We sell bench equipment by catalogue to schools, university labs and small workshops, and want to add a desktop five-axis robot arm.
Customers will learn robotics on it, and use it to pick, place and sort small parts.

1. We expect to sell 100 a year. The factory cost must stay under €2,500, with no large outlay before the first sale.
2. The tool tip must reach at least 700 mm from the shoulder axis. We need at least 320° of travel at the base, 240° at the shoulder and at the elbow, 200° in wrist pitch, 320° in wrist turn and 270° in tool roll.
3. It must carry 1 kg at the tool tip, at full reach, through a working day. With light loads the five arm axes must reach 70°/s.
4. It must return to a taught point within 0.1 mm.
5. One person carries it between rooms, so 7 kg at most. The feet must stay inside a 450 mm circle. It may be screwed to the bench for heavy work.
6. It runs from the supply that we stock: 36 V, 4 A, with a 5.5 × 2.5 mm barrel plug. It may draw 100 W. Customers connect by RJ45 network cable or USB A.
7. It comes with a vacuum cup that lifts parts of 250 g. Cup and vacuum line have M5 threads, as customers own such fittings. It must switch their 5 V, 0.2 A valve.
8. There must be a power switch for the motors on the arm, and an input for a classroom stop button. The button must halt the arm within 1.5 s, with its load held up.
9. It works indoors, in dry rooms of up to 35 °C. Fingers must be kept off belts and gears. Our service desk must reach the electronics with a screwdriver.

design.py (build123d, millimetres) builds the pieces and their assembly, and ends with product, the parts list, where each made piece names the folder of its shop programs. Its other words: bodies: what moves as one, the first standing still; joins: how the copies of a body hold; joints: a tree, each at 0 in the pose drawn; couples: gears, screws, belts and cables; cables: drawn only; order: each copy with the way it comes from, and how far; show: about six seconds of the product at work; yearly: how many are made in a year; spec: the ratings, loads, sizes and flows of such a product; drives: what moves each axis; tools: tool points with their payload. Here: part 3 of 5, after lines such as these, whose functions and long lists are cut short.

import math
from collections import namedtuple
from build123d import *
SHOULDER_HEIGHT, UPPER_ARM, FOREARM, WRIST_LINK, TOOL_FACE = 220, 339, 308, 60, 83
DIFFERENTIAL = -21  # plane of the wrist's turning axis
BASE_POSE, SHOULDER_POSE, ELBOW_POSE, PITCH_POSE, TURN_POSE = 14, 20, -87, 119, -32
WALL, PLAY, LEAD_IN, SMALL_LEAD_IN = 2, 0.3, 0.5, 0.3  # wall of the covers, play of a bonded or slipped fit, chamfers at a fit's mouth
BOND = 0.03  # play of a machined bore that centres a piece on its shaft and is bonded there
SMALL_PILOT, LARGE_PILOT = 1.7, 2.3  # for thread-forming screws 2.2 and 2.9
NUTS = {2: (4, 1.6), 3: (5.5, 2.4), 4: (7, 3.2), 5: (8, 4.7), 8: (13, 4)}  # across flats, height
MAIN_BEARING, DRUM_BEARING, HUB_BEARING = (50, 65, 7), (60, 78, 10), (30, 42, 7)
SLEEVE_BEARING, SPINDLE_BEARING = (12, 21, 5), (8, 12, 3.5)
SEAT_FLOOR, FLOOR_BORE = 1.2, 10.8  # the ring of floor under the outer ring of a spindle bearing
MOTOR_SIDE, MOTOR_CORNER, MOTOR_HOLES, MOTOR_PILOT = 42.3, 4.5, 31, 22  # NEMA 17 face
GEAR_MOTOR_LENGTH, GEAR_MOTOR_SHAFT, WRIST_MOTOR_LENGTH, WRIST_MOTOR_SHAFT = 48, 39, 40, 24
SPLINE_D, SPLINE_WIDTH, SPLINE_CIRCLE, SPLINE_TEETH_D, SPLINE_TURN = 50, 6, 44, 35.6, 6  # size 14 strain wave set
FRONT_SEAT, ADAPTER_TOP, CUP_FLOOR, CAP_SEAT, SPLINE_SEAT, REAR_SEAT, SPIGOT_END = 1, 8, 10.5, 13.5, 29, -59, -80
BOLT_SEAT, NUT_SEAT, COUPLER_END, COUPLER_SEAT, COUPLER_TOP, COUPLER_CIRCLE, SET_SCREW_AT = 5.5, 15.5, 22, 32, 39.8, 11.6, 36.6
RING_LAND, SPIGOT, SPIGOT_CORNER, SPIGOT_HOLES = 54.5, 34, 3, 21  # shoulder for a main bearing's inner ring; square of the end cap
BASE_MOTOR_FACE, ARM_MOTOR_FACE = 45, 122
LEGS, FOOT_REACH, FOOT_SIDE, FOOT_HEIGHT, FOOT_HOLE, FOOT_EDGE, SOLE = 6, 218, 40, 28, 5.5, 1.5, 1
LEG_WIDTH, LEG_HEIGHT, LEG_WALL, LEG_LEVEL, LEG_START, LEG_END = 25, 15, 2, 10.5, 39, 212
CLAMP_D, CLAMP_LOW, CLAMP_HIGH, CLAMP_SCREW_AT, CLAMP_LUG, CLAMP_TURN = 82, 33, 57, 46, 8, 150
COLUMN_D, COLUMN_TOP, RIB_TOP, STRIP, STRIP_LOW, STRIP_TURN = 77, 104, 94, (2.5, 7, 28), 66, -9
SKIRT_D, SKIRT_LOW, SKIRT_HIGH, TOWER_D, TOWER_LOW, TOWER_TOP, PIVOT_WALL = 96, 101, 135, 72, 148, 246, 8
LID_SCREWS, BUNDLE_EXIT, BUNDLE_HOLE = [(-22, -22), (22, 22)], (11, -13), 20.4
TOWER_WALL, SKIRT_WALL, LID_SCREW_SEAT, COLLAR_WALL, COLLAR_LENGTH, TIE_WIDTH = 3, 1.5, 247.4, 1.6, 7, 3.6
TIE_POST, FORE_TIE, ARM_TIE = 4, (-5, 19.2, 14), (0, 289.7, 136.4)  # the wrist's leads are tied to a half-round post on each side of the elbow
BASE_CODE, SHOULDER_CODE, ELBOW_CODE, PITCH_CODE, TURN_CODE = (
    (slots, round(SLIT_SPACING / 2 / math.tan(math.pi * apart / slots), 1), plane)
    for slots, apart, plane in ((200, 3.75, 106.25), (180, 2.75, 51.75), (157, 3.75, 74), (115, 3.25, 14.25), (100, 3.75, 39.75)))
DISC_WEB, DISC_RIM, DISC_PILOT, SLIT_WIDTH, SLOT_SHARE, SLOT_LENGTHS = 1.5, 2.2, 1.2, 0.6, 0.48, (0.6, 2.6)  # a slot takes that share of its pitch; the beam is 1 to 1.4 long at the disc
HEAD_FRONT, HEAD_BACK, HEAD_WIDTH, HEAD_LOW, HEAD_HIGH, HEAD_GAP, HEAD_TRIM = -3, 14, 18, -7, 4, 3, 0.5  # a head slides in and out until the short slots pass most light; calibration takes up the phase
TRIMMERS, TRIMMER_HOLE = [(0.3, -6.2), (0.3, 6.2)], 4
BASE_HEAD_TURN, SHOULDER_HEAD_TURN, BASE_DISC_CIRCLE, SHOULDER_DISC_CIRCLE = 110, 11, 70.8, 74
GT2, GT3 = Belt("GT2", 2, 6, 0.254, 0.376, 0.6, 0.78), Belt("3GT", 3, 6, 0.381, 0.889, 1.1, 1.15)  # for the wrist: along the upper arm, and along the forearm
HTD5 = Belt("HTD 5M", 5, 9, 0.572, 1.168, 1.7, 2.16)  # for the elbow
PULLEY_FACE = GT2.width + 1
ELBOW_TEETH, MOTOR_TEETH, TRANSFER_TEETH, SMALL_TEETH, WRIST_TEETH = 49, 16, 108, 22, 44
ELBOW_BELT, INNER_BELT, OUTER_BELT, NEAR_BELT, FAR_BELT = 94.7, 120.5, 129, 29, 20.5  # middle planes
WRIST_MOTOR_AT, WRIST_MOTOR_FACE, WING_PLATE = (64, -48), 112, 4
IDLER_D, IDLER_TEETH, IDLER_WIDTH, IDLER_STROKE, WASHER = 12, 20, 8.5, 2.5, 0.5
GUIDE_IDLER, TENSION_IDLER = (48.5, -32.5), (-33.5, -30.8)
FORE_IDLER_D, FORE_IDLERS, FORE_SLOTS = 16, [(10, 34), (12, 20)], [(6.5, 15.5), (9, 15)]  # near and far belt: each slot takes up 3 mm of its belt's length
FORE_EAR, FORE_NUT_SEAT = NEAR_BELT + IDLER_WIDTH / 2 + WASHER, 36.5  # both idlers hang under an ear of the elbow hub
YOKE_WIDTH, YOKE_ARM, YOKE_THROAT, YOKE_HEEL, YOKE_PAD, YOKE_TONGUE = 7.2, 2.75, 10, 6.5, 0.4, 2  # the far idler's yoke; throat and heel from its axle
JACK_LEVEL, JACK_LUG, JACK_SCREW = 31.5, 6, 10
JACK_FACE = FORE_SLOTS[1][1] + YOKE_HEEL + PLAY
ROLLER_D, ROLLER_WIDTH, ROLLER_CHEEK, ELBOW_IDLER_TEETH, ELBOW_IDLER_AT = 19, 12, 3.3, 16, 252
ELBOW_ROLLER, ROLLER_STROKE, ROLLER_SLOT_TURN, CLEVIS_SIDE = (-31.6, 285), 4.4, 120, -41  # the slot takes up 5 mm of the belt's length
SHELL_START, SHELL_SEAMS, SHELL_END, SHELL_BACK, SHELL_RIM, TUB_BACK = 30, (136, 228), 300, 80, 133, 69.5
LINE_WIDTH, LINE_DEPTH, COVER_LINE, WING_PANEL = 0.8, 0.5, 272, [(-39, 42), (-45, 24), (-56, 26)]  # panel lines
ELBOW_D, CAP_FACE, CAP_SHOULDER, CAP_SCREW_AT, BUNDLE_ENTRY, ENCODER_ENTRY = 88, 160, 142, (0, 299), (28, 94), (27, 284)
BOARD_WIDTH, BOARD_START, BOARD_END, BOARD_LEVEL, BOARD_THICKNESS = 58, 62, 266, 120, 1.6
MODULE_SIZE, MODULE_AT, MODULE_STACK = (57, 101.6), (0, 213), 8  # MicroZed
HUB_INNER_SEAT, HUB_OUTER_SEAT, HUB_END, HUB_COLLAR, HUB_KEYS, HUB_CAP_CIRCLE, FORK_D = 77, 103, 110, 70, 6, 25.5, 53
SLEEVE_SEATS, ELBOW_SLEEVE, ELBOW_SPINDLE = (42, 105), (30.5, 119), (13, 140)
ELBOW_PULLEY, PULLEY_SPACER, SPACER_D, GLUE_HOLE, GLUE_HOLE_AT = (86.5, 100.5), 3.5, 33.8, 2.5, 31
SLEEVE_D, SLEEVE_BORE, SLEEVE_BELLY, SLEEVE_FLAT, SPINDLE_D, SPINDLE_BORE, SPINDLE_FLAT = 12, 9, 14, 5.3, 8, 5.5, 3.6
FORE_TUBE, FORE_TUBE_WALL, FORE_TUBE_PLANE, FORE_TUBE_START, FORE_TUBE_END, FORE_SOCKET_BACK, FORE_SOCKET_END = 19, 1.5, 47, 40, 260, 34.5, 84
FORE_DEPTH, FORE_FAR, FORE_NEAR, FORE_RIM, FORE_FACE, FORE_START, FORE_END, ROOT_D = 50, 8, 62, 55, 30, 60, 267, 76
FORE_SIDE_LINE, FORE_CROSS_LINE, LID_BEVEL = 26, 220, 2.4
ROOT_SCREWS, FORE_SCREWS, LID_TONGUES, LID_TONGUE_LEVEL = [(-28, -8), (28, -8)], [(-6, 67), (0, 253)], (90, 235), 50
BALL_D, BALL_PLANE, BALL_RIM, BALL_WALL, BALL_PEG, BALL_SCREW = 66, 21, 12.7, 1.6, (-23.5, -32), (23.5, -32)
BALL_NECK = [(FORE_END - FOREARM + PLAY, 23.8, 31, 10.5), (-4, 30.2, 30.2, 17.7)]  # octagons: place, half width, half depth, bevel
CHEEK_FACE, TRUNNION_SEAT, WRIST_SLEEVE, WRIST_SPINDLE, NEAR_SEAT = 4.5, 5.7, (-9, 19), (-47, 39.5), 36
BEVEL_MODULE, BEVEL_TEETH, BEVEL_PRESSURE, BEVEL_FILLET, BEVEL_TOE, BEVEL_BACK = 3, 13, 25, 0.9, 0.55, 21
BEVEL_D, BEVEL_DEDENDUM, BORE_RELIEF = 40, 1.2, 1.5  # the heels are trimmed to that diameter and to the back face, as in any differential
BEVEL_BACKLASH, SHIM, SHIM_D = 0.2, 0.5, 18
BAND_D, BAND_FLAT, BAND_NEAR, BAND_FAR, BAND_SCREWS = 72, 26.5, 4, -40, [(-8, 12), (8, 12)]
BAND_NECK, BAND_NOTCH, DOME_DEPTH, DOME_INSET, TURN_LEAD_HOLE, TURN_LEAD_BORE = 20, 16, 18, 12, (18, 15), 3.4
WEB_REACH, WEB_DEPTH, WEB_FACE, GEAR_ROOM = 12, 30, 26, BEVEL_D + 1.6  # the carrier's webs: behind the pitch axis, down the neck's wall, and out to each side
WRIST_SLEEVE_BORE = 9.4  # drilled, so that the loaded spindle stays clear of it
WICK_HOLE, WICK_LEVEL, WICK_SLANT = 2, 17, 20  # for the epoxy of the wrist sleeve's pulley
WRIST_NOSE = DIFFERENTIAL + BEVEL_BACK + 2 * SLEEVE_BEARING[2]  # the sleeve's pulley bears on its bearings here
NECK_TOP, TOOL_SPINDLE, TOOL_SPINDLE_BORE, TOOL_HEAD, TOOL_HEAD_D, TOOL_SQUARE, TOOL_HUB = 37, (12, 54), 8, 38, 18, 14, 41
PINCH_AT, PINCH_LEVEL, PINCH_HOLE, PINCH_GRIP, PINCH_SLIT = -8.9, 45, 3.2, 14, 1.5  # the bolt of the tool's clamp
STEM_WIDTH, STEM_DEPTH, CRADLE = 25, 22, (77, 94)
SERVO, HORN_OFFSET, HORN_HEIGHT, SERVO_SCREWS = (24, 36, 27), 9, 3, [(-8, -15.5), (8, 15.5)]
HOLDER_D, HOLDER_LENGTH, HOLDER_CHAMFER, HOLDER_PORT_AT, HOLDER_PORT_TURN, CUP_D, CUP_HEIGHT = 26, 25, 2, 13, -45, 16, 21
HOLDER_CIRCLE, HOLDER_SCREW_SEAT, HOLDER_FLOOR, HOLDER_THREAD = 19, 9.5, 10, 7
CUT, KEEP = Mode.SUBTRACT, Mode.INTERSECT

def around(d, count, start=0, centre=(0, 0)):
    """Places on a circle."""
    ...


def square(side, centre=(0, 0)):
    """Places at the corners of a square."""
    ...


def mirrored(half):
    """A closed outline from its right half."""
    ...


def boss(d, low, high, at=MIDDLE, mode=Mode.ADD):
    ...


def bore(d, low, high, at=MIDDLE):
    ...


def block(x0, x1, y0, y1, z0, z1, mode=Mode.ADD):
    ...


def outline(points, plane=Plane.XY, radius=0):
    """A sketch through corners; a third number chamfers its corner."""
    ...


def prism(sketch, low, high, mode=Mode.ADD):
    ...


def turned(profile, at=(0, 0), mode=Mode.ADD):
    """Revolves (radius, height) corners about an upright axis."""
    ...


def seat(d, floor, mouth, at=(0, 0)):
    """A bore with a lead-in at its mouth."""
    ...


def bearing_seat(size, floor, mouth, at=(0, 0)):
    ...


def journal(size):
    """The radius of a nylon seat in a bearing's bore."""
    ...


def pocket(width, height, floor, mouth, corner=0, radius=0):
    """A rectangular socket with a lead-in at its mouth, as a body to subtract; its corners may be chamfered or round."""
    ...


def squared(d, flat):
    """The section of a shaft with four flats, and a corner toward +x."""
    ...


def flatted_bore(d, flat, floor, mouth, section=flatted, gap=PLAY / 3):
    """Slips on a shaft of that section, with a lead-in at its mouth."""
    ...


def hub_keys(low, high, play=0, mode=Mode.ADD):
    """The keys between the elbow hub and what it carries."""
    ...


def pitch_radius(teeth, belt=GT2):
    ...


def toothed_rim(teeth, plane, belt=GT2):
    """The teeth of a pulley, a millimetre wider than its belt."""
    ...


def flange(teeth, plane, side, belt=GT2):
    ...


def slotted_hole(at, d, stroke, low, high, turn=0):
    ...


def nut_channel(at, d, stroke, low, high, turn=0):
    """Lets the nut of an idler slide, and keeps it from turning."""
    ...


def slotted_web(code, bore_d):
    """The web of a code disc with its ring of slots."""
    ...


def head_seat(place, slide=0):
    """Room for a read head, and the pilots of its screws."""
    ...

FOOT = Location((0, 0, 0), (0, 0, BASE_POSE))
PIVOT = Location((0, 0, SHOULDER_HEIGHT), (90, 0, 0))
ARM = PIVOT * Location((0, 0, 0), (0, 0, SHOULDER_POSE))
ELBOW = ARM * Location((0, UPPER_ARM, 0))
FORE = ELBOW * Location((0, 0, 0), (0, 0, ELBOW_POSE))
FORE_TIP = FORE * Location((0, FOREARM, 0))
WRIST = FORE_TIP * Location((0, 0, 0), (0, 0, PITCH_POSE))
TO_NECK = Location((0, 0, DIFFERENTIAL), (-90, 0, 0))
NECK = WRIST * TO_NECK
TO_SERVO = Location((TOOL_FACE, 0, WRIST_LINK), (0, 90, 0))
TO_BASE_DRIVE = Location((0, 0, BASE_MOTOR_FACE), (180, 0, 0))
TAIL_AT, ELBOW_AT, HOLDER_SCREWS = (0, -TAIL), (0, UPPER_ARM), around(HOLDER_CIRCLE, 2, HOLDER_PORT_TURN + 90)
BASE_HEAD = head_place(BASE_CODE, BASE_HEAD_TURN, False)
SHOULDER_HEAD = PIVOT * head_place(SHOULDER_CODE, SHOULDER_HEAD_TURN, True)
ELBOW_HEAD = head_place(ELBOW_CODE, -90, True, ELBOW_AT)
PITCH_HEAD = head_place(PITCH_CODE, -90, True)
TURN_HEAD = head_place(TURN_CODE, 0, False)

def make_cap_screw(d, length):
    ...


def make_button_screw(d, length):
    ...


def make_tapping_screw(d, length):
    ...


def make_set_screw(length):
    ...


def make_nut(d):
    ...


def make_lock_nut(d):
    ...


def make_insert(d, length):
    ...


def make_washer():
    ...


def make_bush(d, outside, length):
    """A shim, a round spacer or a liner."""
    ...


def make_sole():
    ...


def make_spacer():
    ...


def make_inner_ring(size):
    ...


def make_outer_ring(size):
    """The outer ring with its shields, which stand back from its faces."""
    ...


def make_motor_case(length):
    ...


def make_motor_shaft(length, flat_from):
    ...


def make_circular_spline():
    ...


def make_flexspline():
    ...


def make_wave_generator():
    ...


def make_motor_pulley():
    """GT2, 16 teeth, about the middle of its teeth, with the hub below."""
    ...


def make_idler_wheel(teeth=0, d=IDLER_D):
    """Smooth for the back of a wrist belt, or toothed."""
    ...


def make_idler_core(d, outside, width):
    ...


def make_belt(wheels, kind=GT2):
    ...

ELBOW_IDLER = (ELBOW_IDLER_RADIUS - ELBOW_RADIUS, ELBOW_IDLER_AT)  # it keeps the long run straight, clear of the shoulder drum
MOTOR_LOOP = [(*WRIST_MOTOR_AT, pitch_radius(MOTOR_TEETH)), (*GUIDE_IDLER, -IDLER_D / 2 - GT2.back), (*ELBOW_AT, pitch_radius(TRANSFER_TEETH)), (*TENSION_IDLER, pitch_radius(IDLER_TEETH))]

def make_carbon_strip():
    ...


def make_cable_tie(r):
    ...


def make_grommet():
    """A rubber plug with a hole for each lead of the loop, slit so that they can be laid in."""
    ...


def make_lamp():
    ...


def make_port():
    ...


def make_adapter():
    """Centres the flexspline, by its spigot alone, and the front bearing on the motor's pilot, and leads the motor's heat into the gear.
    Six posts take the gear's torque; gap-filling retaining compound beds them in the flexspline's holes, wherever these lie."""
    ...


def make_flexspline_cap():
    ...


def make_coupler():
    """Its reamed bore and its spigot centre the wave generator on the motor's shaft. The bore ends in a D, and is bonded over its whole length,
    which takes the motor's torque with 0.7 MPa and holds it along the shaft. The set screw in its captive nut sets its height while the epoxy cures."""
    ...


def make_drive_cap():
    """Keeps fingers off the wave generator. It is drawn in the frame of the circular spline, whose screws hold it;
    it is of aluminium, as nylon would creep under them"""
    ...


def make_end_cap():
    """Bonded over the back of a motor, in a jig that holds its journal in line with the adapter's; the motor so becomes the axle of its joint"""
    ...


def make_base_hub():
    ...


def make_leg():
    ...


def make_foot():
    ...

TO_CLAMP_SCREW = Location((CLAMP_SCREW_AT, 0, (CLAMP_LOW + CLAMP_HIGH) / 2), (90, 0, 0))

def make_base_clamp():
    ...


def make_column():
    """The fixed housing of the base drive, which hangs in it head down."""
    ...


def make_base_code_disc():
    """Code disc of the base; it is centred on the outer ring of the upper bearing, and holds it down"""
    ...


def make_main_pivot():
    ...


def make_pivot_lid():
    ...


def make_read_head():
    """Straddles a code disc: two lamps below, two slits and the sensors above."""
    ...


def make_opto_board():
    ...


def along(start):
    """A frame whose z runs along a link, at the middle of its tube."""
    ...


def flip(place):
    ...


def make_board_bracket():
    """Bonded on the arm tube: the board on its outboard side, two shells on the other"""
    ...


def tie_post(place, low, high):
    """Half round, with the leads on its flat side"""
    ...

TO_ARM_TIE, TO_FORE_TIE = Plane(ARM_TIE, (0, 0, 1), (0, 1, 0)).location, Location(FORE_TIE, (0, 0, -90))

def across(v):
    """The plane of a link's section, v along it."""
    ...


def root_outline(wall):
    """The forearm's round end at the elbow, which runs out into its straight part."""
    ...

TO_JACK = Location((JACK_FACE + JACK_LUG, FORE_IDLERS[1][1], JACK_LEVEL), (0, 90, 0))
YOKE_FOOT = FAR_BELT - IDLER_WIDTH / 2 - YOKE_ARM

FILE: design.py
def make_elbow_hub():
    """The forearm's hollow axle, with the socket of its tube, a slot for the idler of each belt, and a lug for the jack screw of the far one."""
    r, half = journal(HUB_BEARING), FORE_TUBE / 2 + 3.5
    ear, reach, far = FORE_EAR, JACK_FACE + 1.5, FORE_IDLERS[1][1]
    with BuildPart() as hub:
        prism(root_outline(0), FORE_NEAR - WALL, FORE_NEAR)
        turned([(0, FORE_SOCKET_BACK), (r + 2, FORE_SOCKET_BACK), (r + 2, FORE_NEAR - 8), (r + 8, FORE_NEAR - WALL), (r + 2.5, FORE_NEAR - WALL), (r + 2.5, HUB_COLLAR), (r, HUB_COLLAR), (r, HUB_END, LEAD_IN), (0, HUB_END)])
        block(-half, half, 0, FORE_SOCKET_END, FORE_SOCKET_BACK, FORE_NEAR - WALL - 0.3)
        block(-half, half, 0, FORE_START - 1, FORE_SOCKET_BACK, FORE_NEAR - WALL)
        block(1, FORE_SLOTS[0][1] + 4.5, far, FORE_IDLERS[0][1] + 5.5, ear, FORE_NUT_SEAT + 5)  # ear for the idlers
        block(1, reach, far - 5.5, far + 5.5, ear, FORE_NUT_SEAT + 5)
        block(JACK_FACE, JACK_FACE + JACK_LUG, far - 4, far + 4, JACK_LEVEL - 4, FORE_NUT_SEAT)
        with Locations(TO_JACK):
            bore(4, -JACK_LUG, 0)
        for (_, v), (tight, slack), tongue in zip(FORE_IDLERS, FORE_SLOTS, (0, YOKE_HEEL - 1.5)):
            slotted_hole(((tight + slack + tongue) / 2, v), 3.4, (slack + tongue - tight) / 2, ear, FORE_NUT_SEAT)
            nut_channel(((tight + reach) / 2, v), 3, (reach - tight) / 2, FORE_NUT_SEAT, FORE_NUT_SEAT + 8)
        boss(7, FORE_FAR + WALL, FORE_NEAR - WALL, ROOT_SCREWS)
        boss(7, FORE_FAR + WALL, FORE_SOCKET_BACK, FORE_SCREWS[:1])
        bore(LARGE_PILOT, FORE_FAR, FORE_FAR + 11, ROOT_SCREWS + FORE_SCREWS[:1])
        hub_keys(HUB_COLLAR, HUB_END, PLAY / 2, CUT)
        bore(18.5, FORE_SOCKET_BACK, HUB_END)
        bore(TRIMMER_HOLE, FORE_NEAR - WALL, FORE_NEAR, [(0, -ELBOW_CODE[1] - 1)])  # it passes under the trimmers of the elbow's read head
        bearing_seat(SLEEVE_BEARING, SLEEVE_SEATS[0] + SLEEVE_BEARING[2], FORE_SOCKET_BACK)
        bearing_seat(SLEEVE_BEARING, SLEEVE_SEATS[1], HUB_END)
        bore(SMALL_PILOT, HUB_END - 8, HUB_END, around(HUB_CAP_CIRCLE, 3))
        with Locations(along(FORE_TUBE_PLANE)):
            add(pocket(FORE_TUBE + PLAY, FORE_TUBE + PLAY, FORE_TUBE_START, FORE_SOCKET_END), mode=CUT)
        x, y, z = FORE_TIE
        for end, low in ((y, FORE_SOCKET_BACK), (FORE_TUBE_START, FORE_TUBE_PLANE - 7)):
            block(x - 3.5, x + 3.5, 13, end, low, FORE_TUBE_PLANE + 4, CUT)  # the leads enter the tube here
        tie_post(TO_FORE_TIE, -2.5, FORE_SOCKET_BACK - z)
        block(x - 1.5, x + 1.5, y, y + 10, z + 3.5, FORE_SOCKET_BACK)
    return hub.part

def make_idler_yoke():
    """Holds the far idler's axle at both ends. It slides under the hub's ear, with its tongue in the slot; the jack screw on its heel takes the belt's push"""
    low, high, back = FAR_BELT - IDLER_WIDTH / 2, FAR_BELT + IDLER_WIDTH / 2, YOKE_THROAT + YOKE_ARM
    side = [(0, YOKE_FOOT), (back, YOKE_FOOT, 1), (back, high + YOKE_ARM - PLAY, 1), (YOKE_HEEL, high + YOKE_ARM - PLAY), (YOKE_HEEL, FORE_EAR), (0, FORE_EAR)]
    with BuildPart() as yoke:
        extrude(outline(side, Plane.XZ), amount=YOKE_WIDTH / 2, both=True)
        boss(YOKE_WIDTH, YOKE_FOOT, FORE_EAR)
        block(-YOKE_WIDTH, YOKE_THROAT, -YOKE_WIDTH, YOKE_WIDTH, low - YOKE_PAD, high + YOKE_PAD, CUT)
        boss(6, low - YOKE_PAD, low)  # pads on the idler's core
        boss(6, high, high + YOKE_PAD)
        with BuildSketch(Plane.XY.offset(FORE_EAR)):
            with Locations((YOKE_HEEL - 2, 0)):
                SlotOverall(4, 3)
        extrude(amount=YOKE_TONGUE)
        bore(3.2, YOKE_FOOT, FORE_EAR)
    return yoke.part


def make_hub_cap():
    """Holds the hub in its outer bearing"""
    with BuildPart() as cap:
        turned([(9.3, HUB_END), (16.8, HUB_END), (16.8, HUB_END + 2.5, LEAD_IN), (9.3, HUB_END + 2.5)])
        bore(2.4, HUB_END, HUB_END + 2.5, around(HUB_CAP_CIRCLE, 3))
    return cap.part


def make_elbow_code_disc():
    with BuildPart() as disc:
        boss(33.8, HUB_COLLAR, HUB_INNER_SEAT)
        boss(38, HUB_COLLAR, HUB_INNER_SEAT - 1)
        seat(HUB_BEARING[0] + PLAY, HUB_INNER_SEAT, HUB_COLLAR)
        hub_keys(HUB_COLLAR + LEAD_IN, HUB_INNER_SEAT)
        slotted_web(ELBOW_CODE, 36)
    return disc.part


def make_elbow_pulley():
    """A spacer in each face sets it between the hub's bearings. Once the hub is home, epoxy is pressed into one slanting hole, outside the fork,
    until it shows at the other: a groove leads it round the bore to all six keys"""
    (low, high), face = ELBOW_PULLEY, ELBOW_BELT + (HTD5.width + 1) / 2
    floors, middle, r = (HUB_INNER_SEAT + HUB_BEARING[2] + PULLEY_SPACER, HUB_OUTER_SEAT - PULLEY_SPACER), (low + high) / 2, HUB_BEARING[0] / 2 + 1
    with BuildPart() as pulley:
        boss(40, low, high)
        flange(ELBOW_TEETH, ELBOW_BELT, -1, HTD5)  # the belt goes on over the other edge
        toothed_rim(ELBOW_TEETH, ELBOW_BELT, HTD5)
        bore(12, low, high, around(56, 8))
        for floor, mouth in zip(floors, ELBOW_PULLEY):
            seat(SPACER_D + PLAY, floor, mouth)
        seat(HUB_BEARING[0] + PLAY, floors[1], floors[0])
        hub_keys(floors[0] + LEAD_IN, floors[1])
        bore(2 * r + GLUE_HOLE, middle - GLUE_HOLE / 2, middle + GLUE_HOLE / 2)
        slant = math.degrees(math.atan2(GLUE_HOLE_AT - r, face - middle))
        with PolarLocations(r, 2, 22.5), Locations(Location((0, 0, middle), (0, slant, 0))):
            bore(GLUE_HOLE, 0, GLUE_HOLE_AT)
    return pulley.part


def make_pulley_spacer():
    """From the elbow pulley, through a cheek of the fork, to the inner ring of a hub bearing; it is rubbed down to fit"""
    with BuildPart() as spacer:
        turned([((HUB_BEARING[0] + PLAY) / 2, 0, SMALL_LEAD_IN), (SPACER_D / 2, 0), (SPACER_D / 2, PULLEY_SPACER), ((HUB_BEARING[0] + PLAY) / 2, PULLEY_SPACER, SMALL_LEAD_IN)])
    return spacer.part


def sleeve_and_bearing(face, side, nose):
    """The inside of a sleeve's pulley: the seat of a spindle bearing in its face, a full ring of floor, and the sleeve's flatted bore out to its nose."""
    floor = face + side * SPINDLE_BEARING[2]
    bearing_seat(SPINDLE_BEARING, floor, face)
    bore(FLOOR_BORE, floor, floor + side * SEAT_FLOOR)
    flatted_bore(SLEEVE_D, SLEEVE_FLAT, floor + side * SEAT_FLOOR, nose)


def make_sleeve_transfer_pulley():
    """On the outboard end of the elbow sleeve; it holds a bearing of the spindle"""
    top = INNER_BELT + PULLEY_FACE / 2
    with BuildPart() as pulley:
        turned([(0, HUB_END), (7.3, HUB_END), (7.3, HUB_END + 1), (8.6, HUB_END + 3), (8.6, top), (0, top)])
        flange(TRANSFER_TEETH, INNER_BELT, -1)
        toothed_rim(TRANSFER_TEETH, INNER_BELT)
        bore(14, HUB_END + 5, top, around(44, 6))
        sleeve_and_bearing(top, -1, HUB_END)
    return pulley.part


def make_spindle_transfer_pulley():
    low, top = INNER_BELT + PULLEY_FACE / 2, ELBOW_SPINDLE[1]
    with BuildPart() as pulley:
        turned([(0, low), (4.9, low), (4.9, low + 1), (9, low + 1), (9, top - 6), (7, top), (0, top)])
        flange(TRANSFER_TEETH, OUTER_BELT, -1)
        flange(TRANSFER_TEETH, OUTER_BELT, 1)
        toothed_rim(TRANSFER_TEETH, OUTER_BELT)
        bore(14, low, top, around(44, 6))
        flatted_bore(SPINDLE_D, SPINDLE_FLAT, top, low)
    return pulley.part


def make_sleeve_pulley(teeth, plane, side, nose):
    """On the end of a sleeve, with its nose toward side, and a bearing of the spindle in its other face"""
    face = plane - side * PULLEY_FACE / 2
    with BuildPart() as pulley:
        turned([(0, plane), (8.5, plane), (8.5, nose - side * 2), (7.3, nose - side * 0.8), (7.3, nose), (0, nose)])
        flange(teeth, plane, side, GT3)
        toothed_rim(teeth, plane, GT3)
        sleeve_and_bearing(face, side, nose)
    return pulley.part


def make_spindle_pulley(teeth, plane, side, end, flanges=(-1, 1)):
    """On the end of a spindle, next to the sleeve's pulley"""
    face = plane - side * (PULLEY_FACE / 2 + 1.5)
    with BuildPart() as pulley:
        boss(9.8, face, end)
        boss(14, plane, end - side * 1.2)
        for edge in flanges:
            flange(teeth, plane, edge, GT3)
        toothed_rim(teeth, plane, GT3)
        flatted_bore(SPINDLE_D, SPINDLE_FLAT, end, face)
    return pulley.part


def make_small_sleeve_pulley():
    return make_sleeve_pulley(SMALL_TEETH, NEAR_BELT, 1, SLEEVE_SEATS[0])


def make_small_spindle_pulley():
    """Both forearm belts slide on over it; the flanges of their idlers guide them."""
    return make_spindle_pulley(SMALL_TEETH, FAR_BELT, -1, ELBOW_SPINDLE[0], flanges=())


def make_wrist_sleeve_pulley():
    """Bearings shut both ends of its bore, so its epoxy is wicked in through two slanting holes that start between the teeth, before the belts go on"""
    with BuildPart() as pulley:
        add(make_sleeve_pulley(WRIST_TEETH, FAR_BELT, -1, WRIST_NOSE))
        with PolarLocations(SLEEVE_D / 2, 2), Locations(Location((0, 0, WICK_LEVEL), (0, 90 - WICK_SLANT, 0))):
            bore(WICK_HOLE, -WICK_HOLE, pitch_radius(WRIST_TEETH, GT3))
    return pulley.part


def make_wrist_spindle_pulley():
    return make_spindle_pulley(WRIST_TEETH, NEAR_BELT, 1, NEAR_SEAT)


# Hollow shafts: (outside corners, bore, distance of the flats from the axis, spans of the flats)
SHAFTS = {
    "elbow sleeve": ([(SLEEVE_D, ELBOW_SLEEVE[0]), (SLEEVE_D, SLEEVE_SEATS[0] + SLEEVE_BEARING[2]), (SLEEVE_BELLY, SLEEVE_SEATS[0] + SLEEVE_BEARING[2]), (SLEEVE_BELLY, SLEEVE_SEATS[1]),
                      (SLEEVE_D, SLEEVE_SEATS[1]), (SLEEVE_D, ELBOW_SLEEVE[1])], SLEEVE_BORE, SLEEVE_FLAT, [(ELBOW_SLEEVE[0], SLEEVE_SEATS[0]), (HUB_END, ELBOW_SLEEVE[1])]),
    "elbow spindle": ([(SPINDLE_D, z) for z in ELBOW_SPINDLE], SPINDLE_BORE, SPINDLE_FLAT, [(ELBOW_SPINDLE[0], NEAR_BELT - PULLEY_FACE / 2), (INNER_BELT + PULLEY_FACE / 2, ELBOW_SPINDLE[1])]),
    "wrist sleeve": ([(SLEEVE_D, z) for z in WRIST_SLEEVE], WRIST_SLEEVE_BORE, SLEEVE_FLAT, [(WRIST_SLEEVE[0], DIFFERENTIAL + BEVEL_BACK), (WRIST_NOSE, WRIST_SLEEVE[1])]),
    "wrist spindle": ([(SPINDLE_D, z) for z in WRIST_SPINDLE], SPINDLE_BORE, SPINDLE_FLAT, [(WRIST_SPINDLE[0], DIFFERENTIAL - 11.5), (FAR_BELT + PULLEY_FACE / 2, WRIST_SPINDLE[1])]),
    "tool spindle": ([(SLEEVE_D, TOOL_SPINDLE[0]), (SLEEVE_D, NECK_TOP), (SLEEVE_BELLY, NECK_TOP), (SLEEVE_BELLY, TOOL_HEAD), (TOOL_HEAD_D, TOOL_HEAD), (TOOL_HEAD_D, TOOL_SPINDLE[1])],
                     TOOL_SPINDLE_BORE, SLEEVE_FLAT, [(TOOL_SPINDLE[0], BEVEL_BACK)]),
}
SHAFT_CHAMFER = 0.3


def hollow_shaft(name):
    corners, inside, flat, spans = SHAFTS[name]
    outside = [(d / 2, z, SHAFT_CHAMFER) if k in (0, len(corners) - 1) else (d / 2, z) for k, (d, z) in enumerate(corners)]
    turned([(inside / 2, corners[0][1]), *outside, (inside / 2, corners[-1][1])])
    for low, high in spans:
        block(flat, 10, -10, 10, low, high, CUT)


def make_elbow_sleeve():
    with BuildPart() as sleeve:
        hollow_shaft("elbow sleeve")
    return sleeve.part


def make_elbow_spindle():
    with BuildPart() as spindle:
        hollow_shaft("elbow spindle")
    return spindle.part


def make_wrist_sleeve():
    with BuildPart() as sleeve:
        hollow_shaft("wrist sleeve")
    return sleeve.part


def make_wrist_spindle():
    with BuildPart() as spindle:
        hollow_shaft("wrist spindle")
    return spindle.part


def make_tool_spindle():
    """Its square head drives the tool, whose clamp bolt lies in a groove across the corners."""
    with BuildPart() as spindle:
        hollow_shaft("tool spindle")
        with BuildSketch(Plane.XZ):
            with Locations((PINCH_AT, PINCH_LEVEL)):
                Rectangle(PINCH_HOLE, PINCH_HOLE)
        revolve(axis=Axis.Z, mode=CUT)
        with PolarLocations(0, 4, 45):
            block(TOOL_SQUARE / 2, TOOL_HEAD_D, -TOOL_HEAD_D, TOOL_HEAD_D, TOOL_HEAD, TOOL_SPINDLE[1], CUT)
    return spindle.part


def make_root_shell():
    """Covers the small pulleys of the forearm belts; its dome gives the cables room to turn."""
    half = FORE_DEPTH / 2
    with BuildPart() as shell:
        prism(root_outline(0), FORE_FAR, FORE_NEAR - WALL)
        chamfer(shell.faces().sort_by(Axis.Z)[0].edges().filter_by(GeomType.CIRCLE), 1.5)
        turned([(0, 0), (15, 0), (22, FORE_FAR), (0, FORE_FAR)], (0, 8))
        prism(root_outline(WALL), FORE_FAR + WALL, FORE_NEAR, CUT)
        block(0.5 - half, half - 0.5, FORE_START - WALL, FORE_START - PLAY, FORE_FAR + 0.5, FORE_NEAR - WALL)
        extrude(forearm_section(WALL, FORE_START), amount=2 * WALL, mode=CUT)
        turned([(0, WALL), (14, WALL), (21, FORE_FAR + WALL), (0, FORE_FAR + WALL)], (0, 8), CUT)
        bore(3.2, FORE_FAR - 1, FORE_FAR + WALL, ROOT_SCREWS)
    return shell.part


def forearm_section(wall, v):
    half, face, bevel = FORE_DEPTH / 2 - wall, FORE_FACE / 2 - wall / 3, FORE_NEAR - FORE_RIM - wall / 2
    low, high = FORE_FAR + wall, FORE_NEAR - wall
    return outline(mirrored([(face, low), (half, low + bevel), (half, high - bevel), (face, high)]), across(v))


def lid_place(v):
    return Location((-FORE_DEPTH / 2, v, LID_TONGUE_LEVEL), (0, -90, 0))


def forearm_sleeve():
    extrude(forearm_section(0, FORE_END), amount=FORE_END - FORE_START)
    extrude(forearm_section(0, FORE_CROSS_LINE), amount=LINE_WIDTH, mode=CUT)
    extrude(forearm_section(LINE_DEPTH, FORE_CROSS_LINE), amount=LINE_WIDTH)
    extrude(forearm_section(WALL, FORE_END - WALL), amount=FORE_END, mode=CUT)


def make_forearm_shell():
    half = FORE_DEPTH / 2
    with BuildPart() as shell:
        forearm_sleeve()
        for side in (-1, 1):
            block(side * (half - LINE_DEPTH), side * half, FORE_START, FORE_END, FORE_SIDE_LINE - LINE_WIDTH / 2, FORE_SIDE_LINE + LINE_WIDTH / 2, CUT)
            boss(8.5, FORE_FAR + 7, FORE_RIM - 2, [(side * (half - 2), FORE_END)])  # rolled lips at the wrist
        block(-half + 3.4, half - 3.4, FORE_END - 6, FORE_END + 5, FORE_FAR - 1, FORE_NEAR, CUT)
        block(-half - 3, half + 3, FORE_END - 8, FORE_END + 5, FORE_FAR - 1, FORE_FAR + 6.5, CUT)
        block(PLAY - half, half - PLAY, FORE_END, FORE_END + 5, FORE_FAR, FORE_NEAR, CUT)
        block(WALL - half, half - WALL, 0, FORE_END - WALL, LID_TONGUE_LEVEL, FORE_NEAR, CUT)
        block(-half - 3, half + 3, 0, FOREARM, FORE_RIM, FORE_NEAR + 1, CUT)
        bore(3.2, FORE_FAR, FORE_FAR + WALL, FORE_SCREWS)
        with Locations(*[lid_place(v) for v in LID_TONGUES]):
            bore(2.4, -WALL, 0)
    return shell.part


def make_forearm_lid():
    half = FORE_DEPTH / 2
    with BuildPart() as lid:
        forearm_sleeve()
        block(-half - 1, half + 1, 0, FOREARM, 0, FORE_RIM, CUT)
        chamfer(lid.faces().sort_by(Axis.Y)[-1].edges().sort_by(Axis.Z)[-1], LID_BEVEL)
        block(-half + 3.6, half - 3.6, FORE_END - WALL, FORE_END, FORE_RIM - 2.5, FORE_RIM)
        for side in (-1, 1):
            block(side * (FORE_FACE / 2 - 1.4), side * (FORE_FACE / 2 - 0.6), FORE_START, FORE_END, FORE_NEAR - LINE_DEPTH, FORE_NEAR, CUT)  # panel lines
            for v in LID_TONGUES:  # tongues
                block(side * (half - WALL - (side > 0) * PLAY), side * (half - WALL - 5), v - 4, v + 4, LID_TONGUE_LEVEL - 4, FORE_RIM + 1)
                block(side * (half - WALL - 3), side * (half - WALL - 5), v - 4, v + 4, FORE_RIM, FORE_RIM + 3.3)
        with Locations(*[lid_place(v) for v in LID_TONGUES]):
            bore(SMALL_PILOT, -WALL - 5, 0)
    return lid.part


# ================================================================ wrist
def make_wrist_body():
    """Bonded on the forearm tube; a cheek on each side of the belts carries the differential. Its origin is on the pitch axis"""
    half, start, end = FORE_TUBE / 2 + 3.5, 228 - FOREARM, FORE_END - WALL - 0.5 - FOREARM
    post = FORE_SCREWS[1][1] - FOREARM
    with BuildPart() as body:
        block(-half, half, start, end, FORE_SOCKET_BACK, FORE_NEAR - WALL - 0.3)
        block(-half, half, post - 6, post + 6, FORE_FAR + WALL, FORE_SOCKET_BACK)
        block(-half, half, post, -31, PITCH_CODE[2] - HEAD_LOW, FORE_SOCKET_BACK)
        block(-11, 11, post, 0, NEAR_SEAT, 41.5)
        boss(22, NEAR_SEAT, 41.5)
        boss(2 * (PITCH_CODE[1] + HEAD_FRONT) - 0.6, CHEEK_FACE, BALL_RIM)
        prism(outline(mirrored([(17, post + 6.5), (21, -39), (26.5, -35.5), (26.5, -28), (24, -2)])), CHEEK_FACE, BALL_RIM)
        block(-15, 15, post, -36, FORE_FAR + WALL, FAR_BELT - 4.5)
        block(-half, half, post, -36, FORE_FAR + WALL, FORE_SOCKET_BACK)
        bearing_seat(HUB_BEARING, TRUNNION_SEAT, BALL_RIM)  # its lip keeps the wrist from pulling out; the spindle's bearing holds it the other way
        bore(39, CHEEK_FACE, BALL_RIM)
        bearing_seat(SPINDLE_BEARING, NEAR_SEAT + SPINDLE_BEARING[2], NEAR_SEAT)
        bore(FLOOR_BORE, NEAR_SEAT, 42)
        with Locations(along(FORE_TUBE_PLANE)):
            add(pocket(FORE_TUBE + PLAY, FORE_TUBE + PLAY, FORE_TUBE_END - FOREARM, start), mode=CUT)
            bore(11, start, end + 1)  # for the cables
        head_seat(PITCH_HEAD, 7.5)
        block(-2.5, 2.5, FORE_TUBE_END - FOREARM, end + 0.5, BALL_PLANE, FORE_TUBE_PLANE, CUT)  # for the lead of the pitch encoder
        bore(LARGE_PILOT, FORE_FAR, FORE_FAR + 11, [(0, post)])
        bore(3 + PLAY, CHEEK_FACE, BALL_RIM, [BALL_PEG])
        bore(2.4, CHEEK_FACE, BALL_RIM, [BALL_SCREW])
        block(BALL_SCREW[0] - 2.3, 30, BALL_SCREW[1] - 2.3, BALL_SCREW[1] + 2.3, CHEEK_FACE, BALL_RIM - 3, CUT)
    return body.part


def ball_body(wall):
    """The wrist's ball with the eight-sided neck that joins it to the forearm."""
    sections = []
    for v, wide, deep, bevel in BALL_NECK:
        corners = [(wide - wall, BALL_PLANE + side * (deep - wall), bevel - 0.6 * wall) for side in (-1, 1)]
        sections.append(outline(corners + [(-x, *rest) for x, *rest in corners[::-1]], across(v - wall)))
    with BuildPart() as body:
        loft(sections)
        with Locations((0, 0, BALL_PLANE)):
            Sphere(BALL_D / 2 - wall, rotation=(0, 0, 90))
    return body.part


def make_wrist_ball():
    with BuildPart() as ball:
        add(ball_body(0))
        add(ball_body(BALL_WALL), mode=CUT)
        block(-50, 50, -50, 50, -20, BALL_RIM, CUT)
        bore(2 * (PITCH_CODE[1] + DISC_RIM) + 1.4, 0, BALL_PLANE)
        boss(5.4, BALL_RIM, BALL_RIM + 9, [BALL_SCREW])
        boss(5.4, BALL_RIM, BALL_RIM + 3.8, [BALL_PEG])  # under the far belt
        turned([(0, BALL_RIM - 5), (1.5, BALL_RIM - 5, LEAD_IN), (1.5, BALL_RIM), (0, BALL_RIM)], BALL_PEG)
        bore(SMALL_PILOT, BALL_RIM, BALL_RIM + 8, [BALL_SCREW])
    return ball.part


def make_pitch_code_disc():
    low, top = TRUNNION_SEAT + HUB_BEARING[2], PITCH_CODE[2] + DISC_WEB / 2
    with BuildPart() as disc:
        boss(33.8, low, top)
        flatted_bore(2 * journal(HUB_BEARING), 14, top, low)
        slotted_web(PITCH_CODE, 32)
    return disc.part


def band_outline(wall, z):
    """Round about the pitch axis, flat at the back, and drawn in toward the neck."""
    r, flat = BAND_D / 2 - wall, BAND_FLAT - wall
    x, waist = math.sqrt(r * r - flat * flat), math.sqrt(r * r - 36)
    with BuildSketch(Plane.XY.offset(z)) as sketch:
        with BuildLine():
            Line((-x, -flat), (x, -flat))
            RadiusArc((x, -flat), (waist, -6), -r)
            Polyline((waist, -6), (25 - wall * 0.7, BAND_NECK - wall), (wall * 0.7 - 25, BAND_NECK - wall), (-waist, -6))
            RadiusArc((-waist, -6), (-x, -flat), -r)
        make_face()
    return sketch.sketch


def make_carrier():
    """The frame of the differential: it pitches on its trunnion and carries the tool spindle in its neck.
    A web on each side of the gears and a rim round the tool's gear keep the neck square to the trunnion"""
    near, far, width = DIFFERENTIAL + BEVEL_BACK, DIFFERENTIAL - BEVEL_BACK, SLEEVE_BEARING[2]
    r, top = journal(HUB_BEARING), PITCH_CODE[2] + DISC_WEB / 2
    with BuildPart() as carrier:
        extrude(outline([(-WEB_REACH, near), (BEVEL_BACK, near), (BEVEL_BACK, near - WEB_DEPTH)], Plane.YZ), amount=WEB_FACE, both=True)
        extrude(band_outline(WALL + PLAY, near), amount=-WEB_DEPTH, mode=KEEP)
        block(-22, 22, BAND_NOTCH + PLAY, BEVEL_BACK, far - 5, near)
        bore(GEAR_ROOM, far, near)
        block(-GEAR_ROOM / 2, GEAR_ROOM / 2, -WEB_REACH, 0, far, near, CUT)  # the gears slide in between the webs
        with Locations(TO_NECK):
            bore(GEAR_ROOM, 0, BEVEL_BACK)
        extrude(band_outline(WALL + PLAY, near), amount=BAND_NEAR - 0.5 - near)
        turned([(0, near), (r + 1.8, near), (r + 1.8, TRUNNION_SEAT), (r, TRUNNION_SEAT), (r, top, LEAD_IN), (0, top)])
        block(14, r + 1, -10, 10, TRUNNION_SEAT + HUB_BEARING[2], top, CUT)
        boss(26, far - 5, far)
        block(-13, 13, 0, BEVEL_BACK, far - 5, far)
        block(-22, 22, BAND_NECK - WALL - PLAY, BEVEL_BACK + width, near, BAND_NEAR - 0.5)
        block(-22, 22, BEVEL_BACK, BEVEL_BACK + width, far - 5, near)
        with Locations(TO_NECK):
            boss(31, BEVEL_BACK, NECK_TOP)
        with Locations(TO_NECK * TURN_HEAD):
            block(-12, HEAD_BACK - 1, -HEAD_WIDTH / 2, HEAD_WIDTH / 2, HEAD_LOW - 10, HEAD_LOW)
        head_seat(TO_NECK * TURN_HEAD)
        bore(18.5, near, top)
        bearing_seat(SLEEVE_BEARING, near + 2 * width, near)  # two bearings side by side keep the sleeve from tilting
        bore(FLOOR_BORE, far - 5, far)
        bearing_seat(SPINDLE_BEARING, far - SPINDLE_BEARING[2], far)
        with Locations(TO_NECK):
            bore(18.5, BEVEL_BACK, NECK_TOP)
            bearing_seat(SLEEVE_BEARING, BEVEL_BACK + width, BEVEL_BACK)
            bearing_seat(SLEEVE_BEARING, NECK_TOP - width, NECK_TOP)
            bore(TURN_LEAD_BORE, BAND_NOTCH, BEVEL_BACK + width, [TURN_LEAD_HOLE])  # for the lead of the turn encoder
        bore(SMALL_PILOT, far - 5, far, BAND_SCREWS)
    return carrier.part


def make_wrist_cover():
    """Slides over the carrier from the far side, once the leads are drawn through the wrist; its closed back keeps fingers off the gears."""
    dome, far, guard = BAND_FAR - DOME_DEPTH, DIFFERENTIAL - BEVEL_BACK - 5, TURN_CODE[1] + HEAD_BACK + 1.6
    with BuildPart() as hollow:
        loft([band_outline(WALL, BAND_NEAR + 1), band_outline(WALL, BAND_FAR + 0.5), band_outline(DOME_INSET + 1, dome + WALL)], ruled=True)
        block(-BAND_D / 2, BAND_D / 2, BAND_NOTCH - WALL, BAND_NECK, dome, BAND_FAR - WALL, CUT)  # leaves a square lip where the dome's slope meets the notch
    with BuildPart() as cover:
        loft([band_outline(0, BAND_NEAR), band_outline(0, BAND_FAR), band_outline(DOME_INSET, dome)], ruled=True)
        extrude(outline([(0, -29), (43, -31), (43, -22), (0, -13)], Plane.YZ.offset(guard)), amount=2.4)  # guard of the read head
        block(28, guard + 1, 0, 20, -29, -27.5)
        boss(7, -29, -9, [(guard - 1, 0)])
        add(hollow.part, mode=CUT)
        boss(7.4, far - 6, far, BAND_SCREWS)
        block(-22 - PLAY, 22 + PLAY, BAND_NOTCH, 30, far, BAND_NEAR, CUT)
        block(-13 - PLAY, 13 + PLAY, 0, 30, far, BAND_FAR, CUT)
        bore(2.4, dome, far, BAND_SCREWS)
        bore(4.5, dome - 1, far - 2, BAND_SCREWS)
    return cover.part


BEVEL_PITCH = BEVEL_MODULE * BEVEL_TEETH / 2
BEVEL_CONE, MITRE = BEVEL_PITCH * math.sqrt(2), math.radians(45)
BASE_CONE = math.asin(math.sin(MITRE) * math.cos(math.radians(BEVEL_PRESSURE)))
ROOT_CONE, TIP_CONE = (MITRE + math.atan(share * BEVEL_MODULE / BEVEL_CONE) for share in (-BEVEL_DEDENDUM, 1))
BEVEL_DEPTH = BEVEL_DEDENDUM * BEVEL_MODULE / math.sqrt(2)
BEVEL_TOE_FACE = (BEVEL_PITCH + BEVEL_DEPTH) * BEVEL_TOE


def half_tooth(cone):
    """Half the angle that a tooth takes up on a cone about the gear's axis: its flanks are spherical involutes."""
    def unrolled(c):
        return math.acos(min(1, math.cos(c) / math.cos(BASE_CONE))) / math.sin(BASE_CONE) - math.acos(min(1, math.tan(BASE_CONE) / math.tan(c)))
    return (math.pi * BEVEL_MODULE - BEVEL_BACKLASH) / (4 * BEVEL_PITCH) + unrolled(MITRE) - unrolled(cone)


def bevel_tooth(scale):
    """The section of a mitre tooth square to its pitch line, at that share of the cone distance."""
    plane = Plane((BEVEL_PITCH * scale, 0, BEVEL_PITCH * scale), (1, 0, -1), (1, 0, 1))

    def corner(cone, turn):
        ray = Vector(math.sin(cone) * math.cos(turn), math.sin(cone) * math.sin(turn), math.cos(cone))
        return tuple(plane.to_local_coords(ray * BEVEL_CONE * scale / ray.dot(plane.z_dir)))[:2]

    cones = [BASE_CONE + (TIP_CONE - BASE_CONE) * (k / 5) ** 2 for k in range(6)]
    foot, sunk = half_tooth(BASE_CONE) + BEVEL_FILLET / BEVEL_PITCH, BEVEL_FILLET / BEVEL_CONE
    with BuildSketch(plane) as tooth:
        with BuildLine():
            for side in (-1, 1):
                flank = Spline(*[corner(cone, side * half_tooth(cone)) for cone in cones])
                root = TangentArc(flank @ 0, corner(ROOT_CONE - sunk / 5, side * foot), tangent=-(flank % 0))
                Line(root @ 1, corner(ROOT_CONE - 2 * sunk, side * foot))
            for cone, turn in ((TIP_CONE, half_tooth(TIP_CONE)), (ROOT_CONE - 2 * sunk, foot)):
                Line(corner(cone, -turn), corner(cone, turn))
        make_face()
    return tooth.sketch


def make_bevel_gear(d, flat, back, nose):
    """A mitre gear with its apex at the origin. Its bore is milled true to the teeth, with a relief in each corner of the flat.
    With the full load 80 N act on a tooth, which bends it with 8 MPa, or 12 in the fillet"""
    r, z, heel = BEVEL_PITCH - BEVEL_DEPTH, BEVEL_PITCH + BEVEL_DEPTH, BEVEL_BACK - SHIM
    toe, rim = 2 * BEVEL_PITCH * (BEVEL_TOE + 0.01), BEVEL_D / 2
    with BuildPart() as tooth:
        loft([bevel_tooth(BEVEL_TOE - 0.05), bevel_tooth(1.02)])
    with BuildPart() as gear:
        turned([(0, 0), (r * BEVEL_BACK / z, BEVEL_BACK), (0, BEVEL_BACK)])
        with PolarLocations(0, BEVEL_TEETH):
            add(tooth.part)
        turned([(0, BEVEL_TOE_FACE), (toe - BEVEL_TOE_FACE, BEVEL_TOE_FACE), (rim, toe - rim), (rim, heel), (0, heel)], mode=KEEP)
        boss(nose, BEVEL_PITCH, back)
        for mouth in (BEVEL_TOE_FACE, back):
            flatted_bore(d, flat, (BEVEL_TOE_FACE + back) / 2, mouth, gap=BOND / 2)
        bore(BORE_RELIEF, 0, back, [(flat - 0.3, side * math.sqrt(d * d / 4 - flat * flat)) for side in (-1, 1)])
    return gear.part


def make_mitre_gear():
    return make_bevel_gear(SLEEVE_D, SLEEVE_FLAT, BEVEL_BACK - SHIM, SHIM_D)


def make_far_mitre_gear():
    return make_bevel_gear(SPINDLE_D, SPINDLE_FLAT, BEVEL_BACK, SPINDLE_D + 1.8)


def make_turn_code_disc():
    with BuildPart() as disc:
        boss(TOOL_HEAD_D + 4, TOOL_HEAD, TOOL_HUB)
        flatted_bore(TOOL_HEAD_D, TOOL_SQUARE / 2, TOOL_HUB, TOOL_HEAD, squared)
        slotted_web(TURN_CODE, TOOL_HEAD_D + 2)
    return disc.part


# ================================================================ tool
TO_PINCH_BOLT = Location((PINCH_AT, 0, PINCH_LEVEL), (-90, 0, 0))


def make_tool_arm():
    """Its slit hub is clamped on the square of the tool spindle; its cradle takes the roll servo."""
    low, high, half = WRIST_LINK - STEM_DEPTH / 2, WRIST_LINK + STEM_DEPTH / 2, STEM_WIDTH / 2
    wide, long = SERVO[0] / 2 + PLAY / 2, SERVO[1] / 2 + PLAY / 2
    with BuildPart() as arm:
        block(-half, CRADLE[0], -half, half, low, high)
        fillet(arm.edges().filter_by(Axis.Z).group_by(Axis.X)[0], half - 1)
        boss(STEM_WIDTH - 1, TOOL_HUB, low)
        block(PINCH_AT - 4, 0, -PINCH_GRIP / 2 - 2, PINCH_GRIP / 2, TOOL_HUB, low)  # lugs of the clamp
        block(CRADLE[0] - 17, CRADLE[0], -half - 0.5, half + 0.5, low - 1.5, high)
        for side in (-1, 1):
            block(8, CRADLE[0] - 17, side * (half - 2.5), side * half, low + 2, WRIST_LINK, CUT)  # flutes
        with Locations(TO_SERVO):
            block(-wide - 1.5, wide + 1.5, -long - 1.5, long + 1.5, CRADLE[0] - TOOL_FACE, CRADLE[1] - TOOL_FACE)
            add(pocket(2 * wide, 2 * long, 0, CRADLE[1] - TOOL_FACE), mode=CUT)
            bore(2.3, CRADLE[0] - TOOL_FACE, 0, SERVO_SCREWS)
            bore(10, -TOOL_FACE - 4, 0)  # way of the servo's lead
        flatted_bore(TOOL_HEAD_D, TOOL_SQUARE / 2, TOOL_SPINDLE[1] + PLAY, TOOL_HUB, squared)
        bore(TOOL_SPINDLE_BORE + 2, TOOL_HUB, WRIST_LINK)
        bore(5, low - 2, WRIST_LINK, [(50, 0), (68, 0)])
        block(-STEM_WIDTH, 0, -PINCH_SLIT / 2, PINCH_SLIT / 2, TOOL_HUB, TOOL_SPINDLE[1] + PLAY, CUT)
        block(-STEM_WIDTH, PINCH_AT + 3.7, PINCH_GRIP / 2, half, TOOL_HUB, low, CUT)
        with Locations(TO_PINCH_BOLT):
            bore(PINCH_HOLE, -half, half)
        with BuildSketch(Plane(TO_PINCH_BOLT).offset(-PINCH_GRIP / 2)):
            RegularPolygon((NUTS[3][0] + PLAY) / 2, 6, major_radius=False)
        extrude(amount=-half, mode=CUT)
    return arm.part


def make_cup_holder():
    """Screwed to the servo's horn; an M5 side port takes the user's vacuum line and valve to the cup, whose thread is set in sealant."""
    r = HOLDER_D / 2
    with BuildPart() as holder:
        turned([(0, 0), (r, 0, LEAD_IN), (r, HOLDER_LENGTH, HOLDER_CHAMFER), (0, HOLDER_LENGTH)])
        bore(4.2, HOLDER_FLOOR, HOLDER_LENGTH)
        bore(5, HOLDER_LENGTH - HOLDER_THREAD, HOLDER_LENGTH)
        bore(2.4, 0, HOLDER_LENGTH, HOLDER_SCREWS)
        bore(4.3, HOLDER_SCREW_SEAT, HOLDER_LENGTH, HOLDER_SCREWS)
        with Locations(Location((0, 0, HOLDER_PORT_AT), (0, 0, HOLDER_PORT_TURN)) * Location((0, 0, 0), (0, 90, 0))):
            bore(4.2, 0, r)
            bore(5, r - HOLDER_THREAD, r)
    return holder.part


# ================================================================ places of the copies
def lift(z, turn=0):
    return Location((0, 0, z), (0, 0, turn))


def on(frame, places, z, down=False):
    """Places in a frame, at one height, upright or upside down."""
    return [frame * Location((x, y, z), (180 * down, 0, 0)) for x, y in places]


DRIVES = [TO_BASE_DRIVE, PIVOT * lift(ARM_MOTOR_FACE), ARM * Location((*TAIL_AT, ARM_MOTOR_FACE))]
ROTORS = [drive * lift(0, turn) for drive, turn in zip(DRIVES, (0, 140, 160))]
SPLINES = [frame * lift(SPLINE_SEAT, SPLINE_TURN + turn) for frame, turn in zip((FOOT * TO_BASE_DRIVE, ARM * lift(ARM_MOTOR_FACE), DRIVES[2]), (0, 0, -60))]
MAIN_SEATS = [DRIVES[k] * lift(z) for k, z in ((0, FRONT_SEAT), (0, REAR_SEAT), (1, FRONT_SEAT), (1, REAR_SEAT), (2, FRONT_SEAT))]
HUB_SEATS = [ELBOW * lift(HUB_INNER_SEAT), ELBOW * lift(HUB_OUTER_SEAT), FORE_TIP * lift(TRUNNION_SEAT)]

SLEEVE_PLACES = [*[FORE * lift(z) for z in SLEEVE_SEATS], WRIST * lift(DIFFERENTIAL + BEVEL_BACK), NECK * lift(BEVEL_BACK), NECK * lift(NECK_TOP - SLEEVE_BEARING[2]),
                 WRIST * lift(DIFFERENTIAL + BEVEL_BACK + SLEEVE_BEARING[2])]
SPINDLE_PLACES = [*[FORE * lift(z) for z in (NEAR_BELT - PULLEY_FACE / 2, INNER_BELT + PULLEY_FACE / 2 - SPINDLE_BEARING[2])],
                  *[WRIST * lift(z) for z in (FAR_BELT + PULLEY_FACE / 2 - SPINDLE_BEARING[2], NEAR_SEAT, DIFFERENTIAL - BEVEL_BACK - SPINDLE_BEARING[2])]]
HEADS = [BASE_HEAD, SHOULDER_HEAD, ARM * ELBOW_HEAD, FORE_TIP * PITCH_HEAD, NECK * TURN_HEAD]
WRIST_MOTORS = on(ARM, [WRIST_MOTOR_AT, flip(WRIST_MOTOR_AT)], WRIST_MOTOR_FACE)
MOTOR_PULLEYS = [*on(ARM, [WRIST_MOTOR_AT], INNER_BELT, True), *on(ARM, [flip(WRIST_MOTOR_AT)], OUTER_BELT)]
GUIDES = [*on(ARM, [GUIDE_IDLER], INNER_BELT), *on(ARM, [flip(GUIDE_IDLER)], OUTER_BELT)]
TENSIONERS = [*on(ARM, [TENSION_IDLER], INNER_BELT), *on(ARM, [flip(TENSION_IDLER)], OUTER_BELT)]
FORE_TENSIONERS = [*on(FORE, FORE_IDLERS[:1], NEAR_BELT, True), *on(FORE, FORE_IDLERS[1:], FAR_BELT, True)]
ROLLERS = [ARM * Location((*ELBOW_ROLLER, ELBOW_BELT), (0, 0, ROLLER_SLOT_TURN)), ARM * Location((*ELBOW_IDLER, ELBOW_BELT))]
GROMMETS = [Location((*BUNDLE_EXIT, TOWER_TOP - COLLAR_LENGTH)), ARM * Location((*BUNDLE_ENTRY, SHELL_BACK + WALL - COLLAR_LENGTH), (0, 0, 90))]
MESH = (180 + 180 / BEVEL_TEETH - TURN_POSE) % (360 / BEVEL_TEETH)
NEAR_SIDE, FAR_SIDE = WRIST * lift(0, MESH), WRIST * lift(0, -MESH)
LEG_PLACES = [FOOT * lift(0, 360 * k / LEGS) for k in range(LEGS)]
CLAMP = lift(0, CLAMP_TURN)
SIDEWAYS = Location((0, 0, 0), (0, 90, 0))
BOARD_TOP = BOARD_LEVEL + BOARD_THICKNESS
MODULE = ARM * Location((*MODULE_AT, BOARD_TOP + MODULE_STACK))
YOKE = FORE * Location(FORE_IDLERS[1])

if __name__ == "__main__":
    gear_motor, gear_shaft, adapter, flexspline, cap = make_motor_case(GEAR_MOTOR_LENGTH), make_motor_shaft(GEAR_MOTOR_SHAFT, COUPLER_END), make_adapter(), make_flexspline(), make_flexspline_cap()
    generator, coupler, spline, end_cap, drive_cap = make_wave_generator(), make_coupler(), make_circular_spline(), make_end_cap(), make_drive_cap()
    wrist_motor, wrist_shaft, motor_pulley = make_motor_case(WRIST_MOTOR_LENGTH), make_motor_shaft(WRIST_MOTOR_SHAFT, 5), make_motor_pulley()
    inner, outer = ({size: make(size) for size in (MAIN_BEARING, DRUM_BEARING, HUB_BEARING, SLEEVE_BEARING, SPINDLE_BEARING)} for make in (make_inner_ring, make_outer_ring))
    leg, foot, strip, bracket, port, spacer = make_leg(), make_foot(), make_carbon_strip(), make_board_bracket(), make_port(), make_spacer()
    head, opto_board, lamp, grommet, washer = make_read_head(), make_opto_board(), make_lamp(), make_grommet(), make_washer()
    smooth_idler, toothed_idler, idler_core, roller_core = make_idler_wheel(), make_idler_wheel(IDLER_TEETH), make_idler_core(3, 5.2, IDLER_WIDTH), make_idler_core(5, 10, ROLLER_WIDTH)
    mitre_gear, tie, motor_belt, fore_idler = make_mitre_gear(), make_cable_tie(BUNDLE_HOLE / 2 + COLLAR_WALL), make_belt(MOTOR_LOOP), make_idler_wheel(d=FORE_IDLER_D)
    lead_tie, sole, shim, pulley_spacer = make_cable_tie(TIE_POST), make_sole(), make_bush(SLEEVE_D, SHIM_D, SHIM), make_pulley_spacer()
    m2x8, m2x10, m2x12, m3x12, m3x16, m3x20, m3x25, m4x16, m4x20 = (make_cap_screw(*size) for size in ((2, 8), (2, 10), (2, 12), (3, 12), (3, 16), (3, 20), (3, 25), (4, 16), (4, 20)))
    button5, button8, button12, button25 = (make_button_screw(*size) for size in ((3, 5), (3, 8), (3, 12), (5, 25)))
    set4, set6, lock_nut3, lock_nut5 = make_set_screw(4), make_set_screw(6), make_lock_nut(3), make_lock_nut(5)
    nut2, nut3, insert3, insert4 = make_nut(2), make_nut(3), make_insert(3, 6), make_insert(4, 8)
    small6, small9, small19, large9, large13, large16 = (make_tapping_screw(*size) for size in ((2.2, 6.5), (2.2, 9.5), (2.2, 19), (2.9, 9.5), (2.9, 13), (2.9, 16)))
    assembly = Compound(children=[
        # foot and turret
        FOOT * make_base_hub(),  # Base hub-1
        *[place * lift(LEG_LEVEL) * leg for place in LEG_PLACES],  # Leg
        *[place * foot for place in LEG_PLACES],  # Foot
        *[place * Location((FOOT_REACH - FOOT_SIDE / 2, 0, 0)) * sole for place in LEG_PLACES],  # Sole
        CLAMP * make_base_clamp(),  # Base clamp-1
        CLAMP * TO_CLAMP_SCREW * lift(-CLAMP_LUG) * Location((0, 0, 0), (180, 0, 0)) * m4x20,  # Clamp screw-1
        CLAMP * TO_CLAMP_SCREW * lift(CLAMP_LUG - 2) * make_lock_nut(4),  # Clamp nut-1
        FOOT * make_column(),  # Column-1
        *[place * lift(STRIP_LOW, STRIP_TURN) * Location((CLAMP_D / 2 - 0.5, 0, 0)) * strip for place in LEG_PLACES],  # Carbon strip
        FOOT * make_base_code_disc(),  # Base code disc-1
        *[place * small9 for place in on(FOOT, around(BASE_DISC_CIRCLE, 3, 30), BASE_CODE[2] + DISC_WEB / 2)],  # Base disc screw
        Location() * make_main_pivot(),  # Main pivot-1
        *[place * m4x16 for drive in DRIVES[:2] for place in on(drive, square(SPIGOT_HOLES), SPIGOT_END - PIVOT_WALL, True)],  # Pivot screw
        Location() * make_pivot_lid(),  # Pivot lid-1
        *[place * large9 for place in on(Location(), LID_SCREWS, LID_SCREW_SEAT)],  # Lid screw
        *[place * tie for place in on(Location(), [BUNDLE_EXIT], TOWER_TOP - 4) + on(ARM, [BUNDLE_ENTRY], SHELL_BACK - 4)],  # Cable tie
        *[place * grommet for place in GROMMETS],  # Cable grommet
        # the three drive units
        *[drive * gear_motor for drive in DRIVES],  # Gear motor
        *[rotor * gear_shaft for rotor in ROTORS],  # Gear motor shaft
        *[drive * adapter for drive in DRIVES],  # Adapter
        *[place * m3x12 for drive in DRIVES for place in on(drive, square(MOTOR_HOLES), ADAPTER_TOP)],  # Adapter screw
        *[drive * flexspline for drive in DRIVES],  # Flexspline
        *[drive * cap for drive in DRIVES],  # Flexspline cap
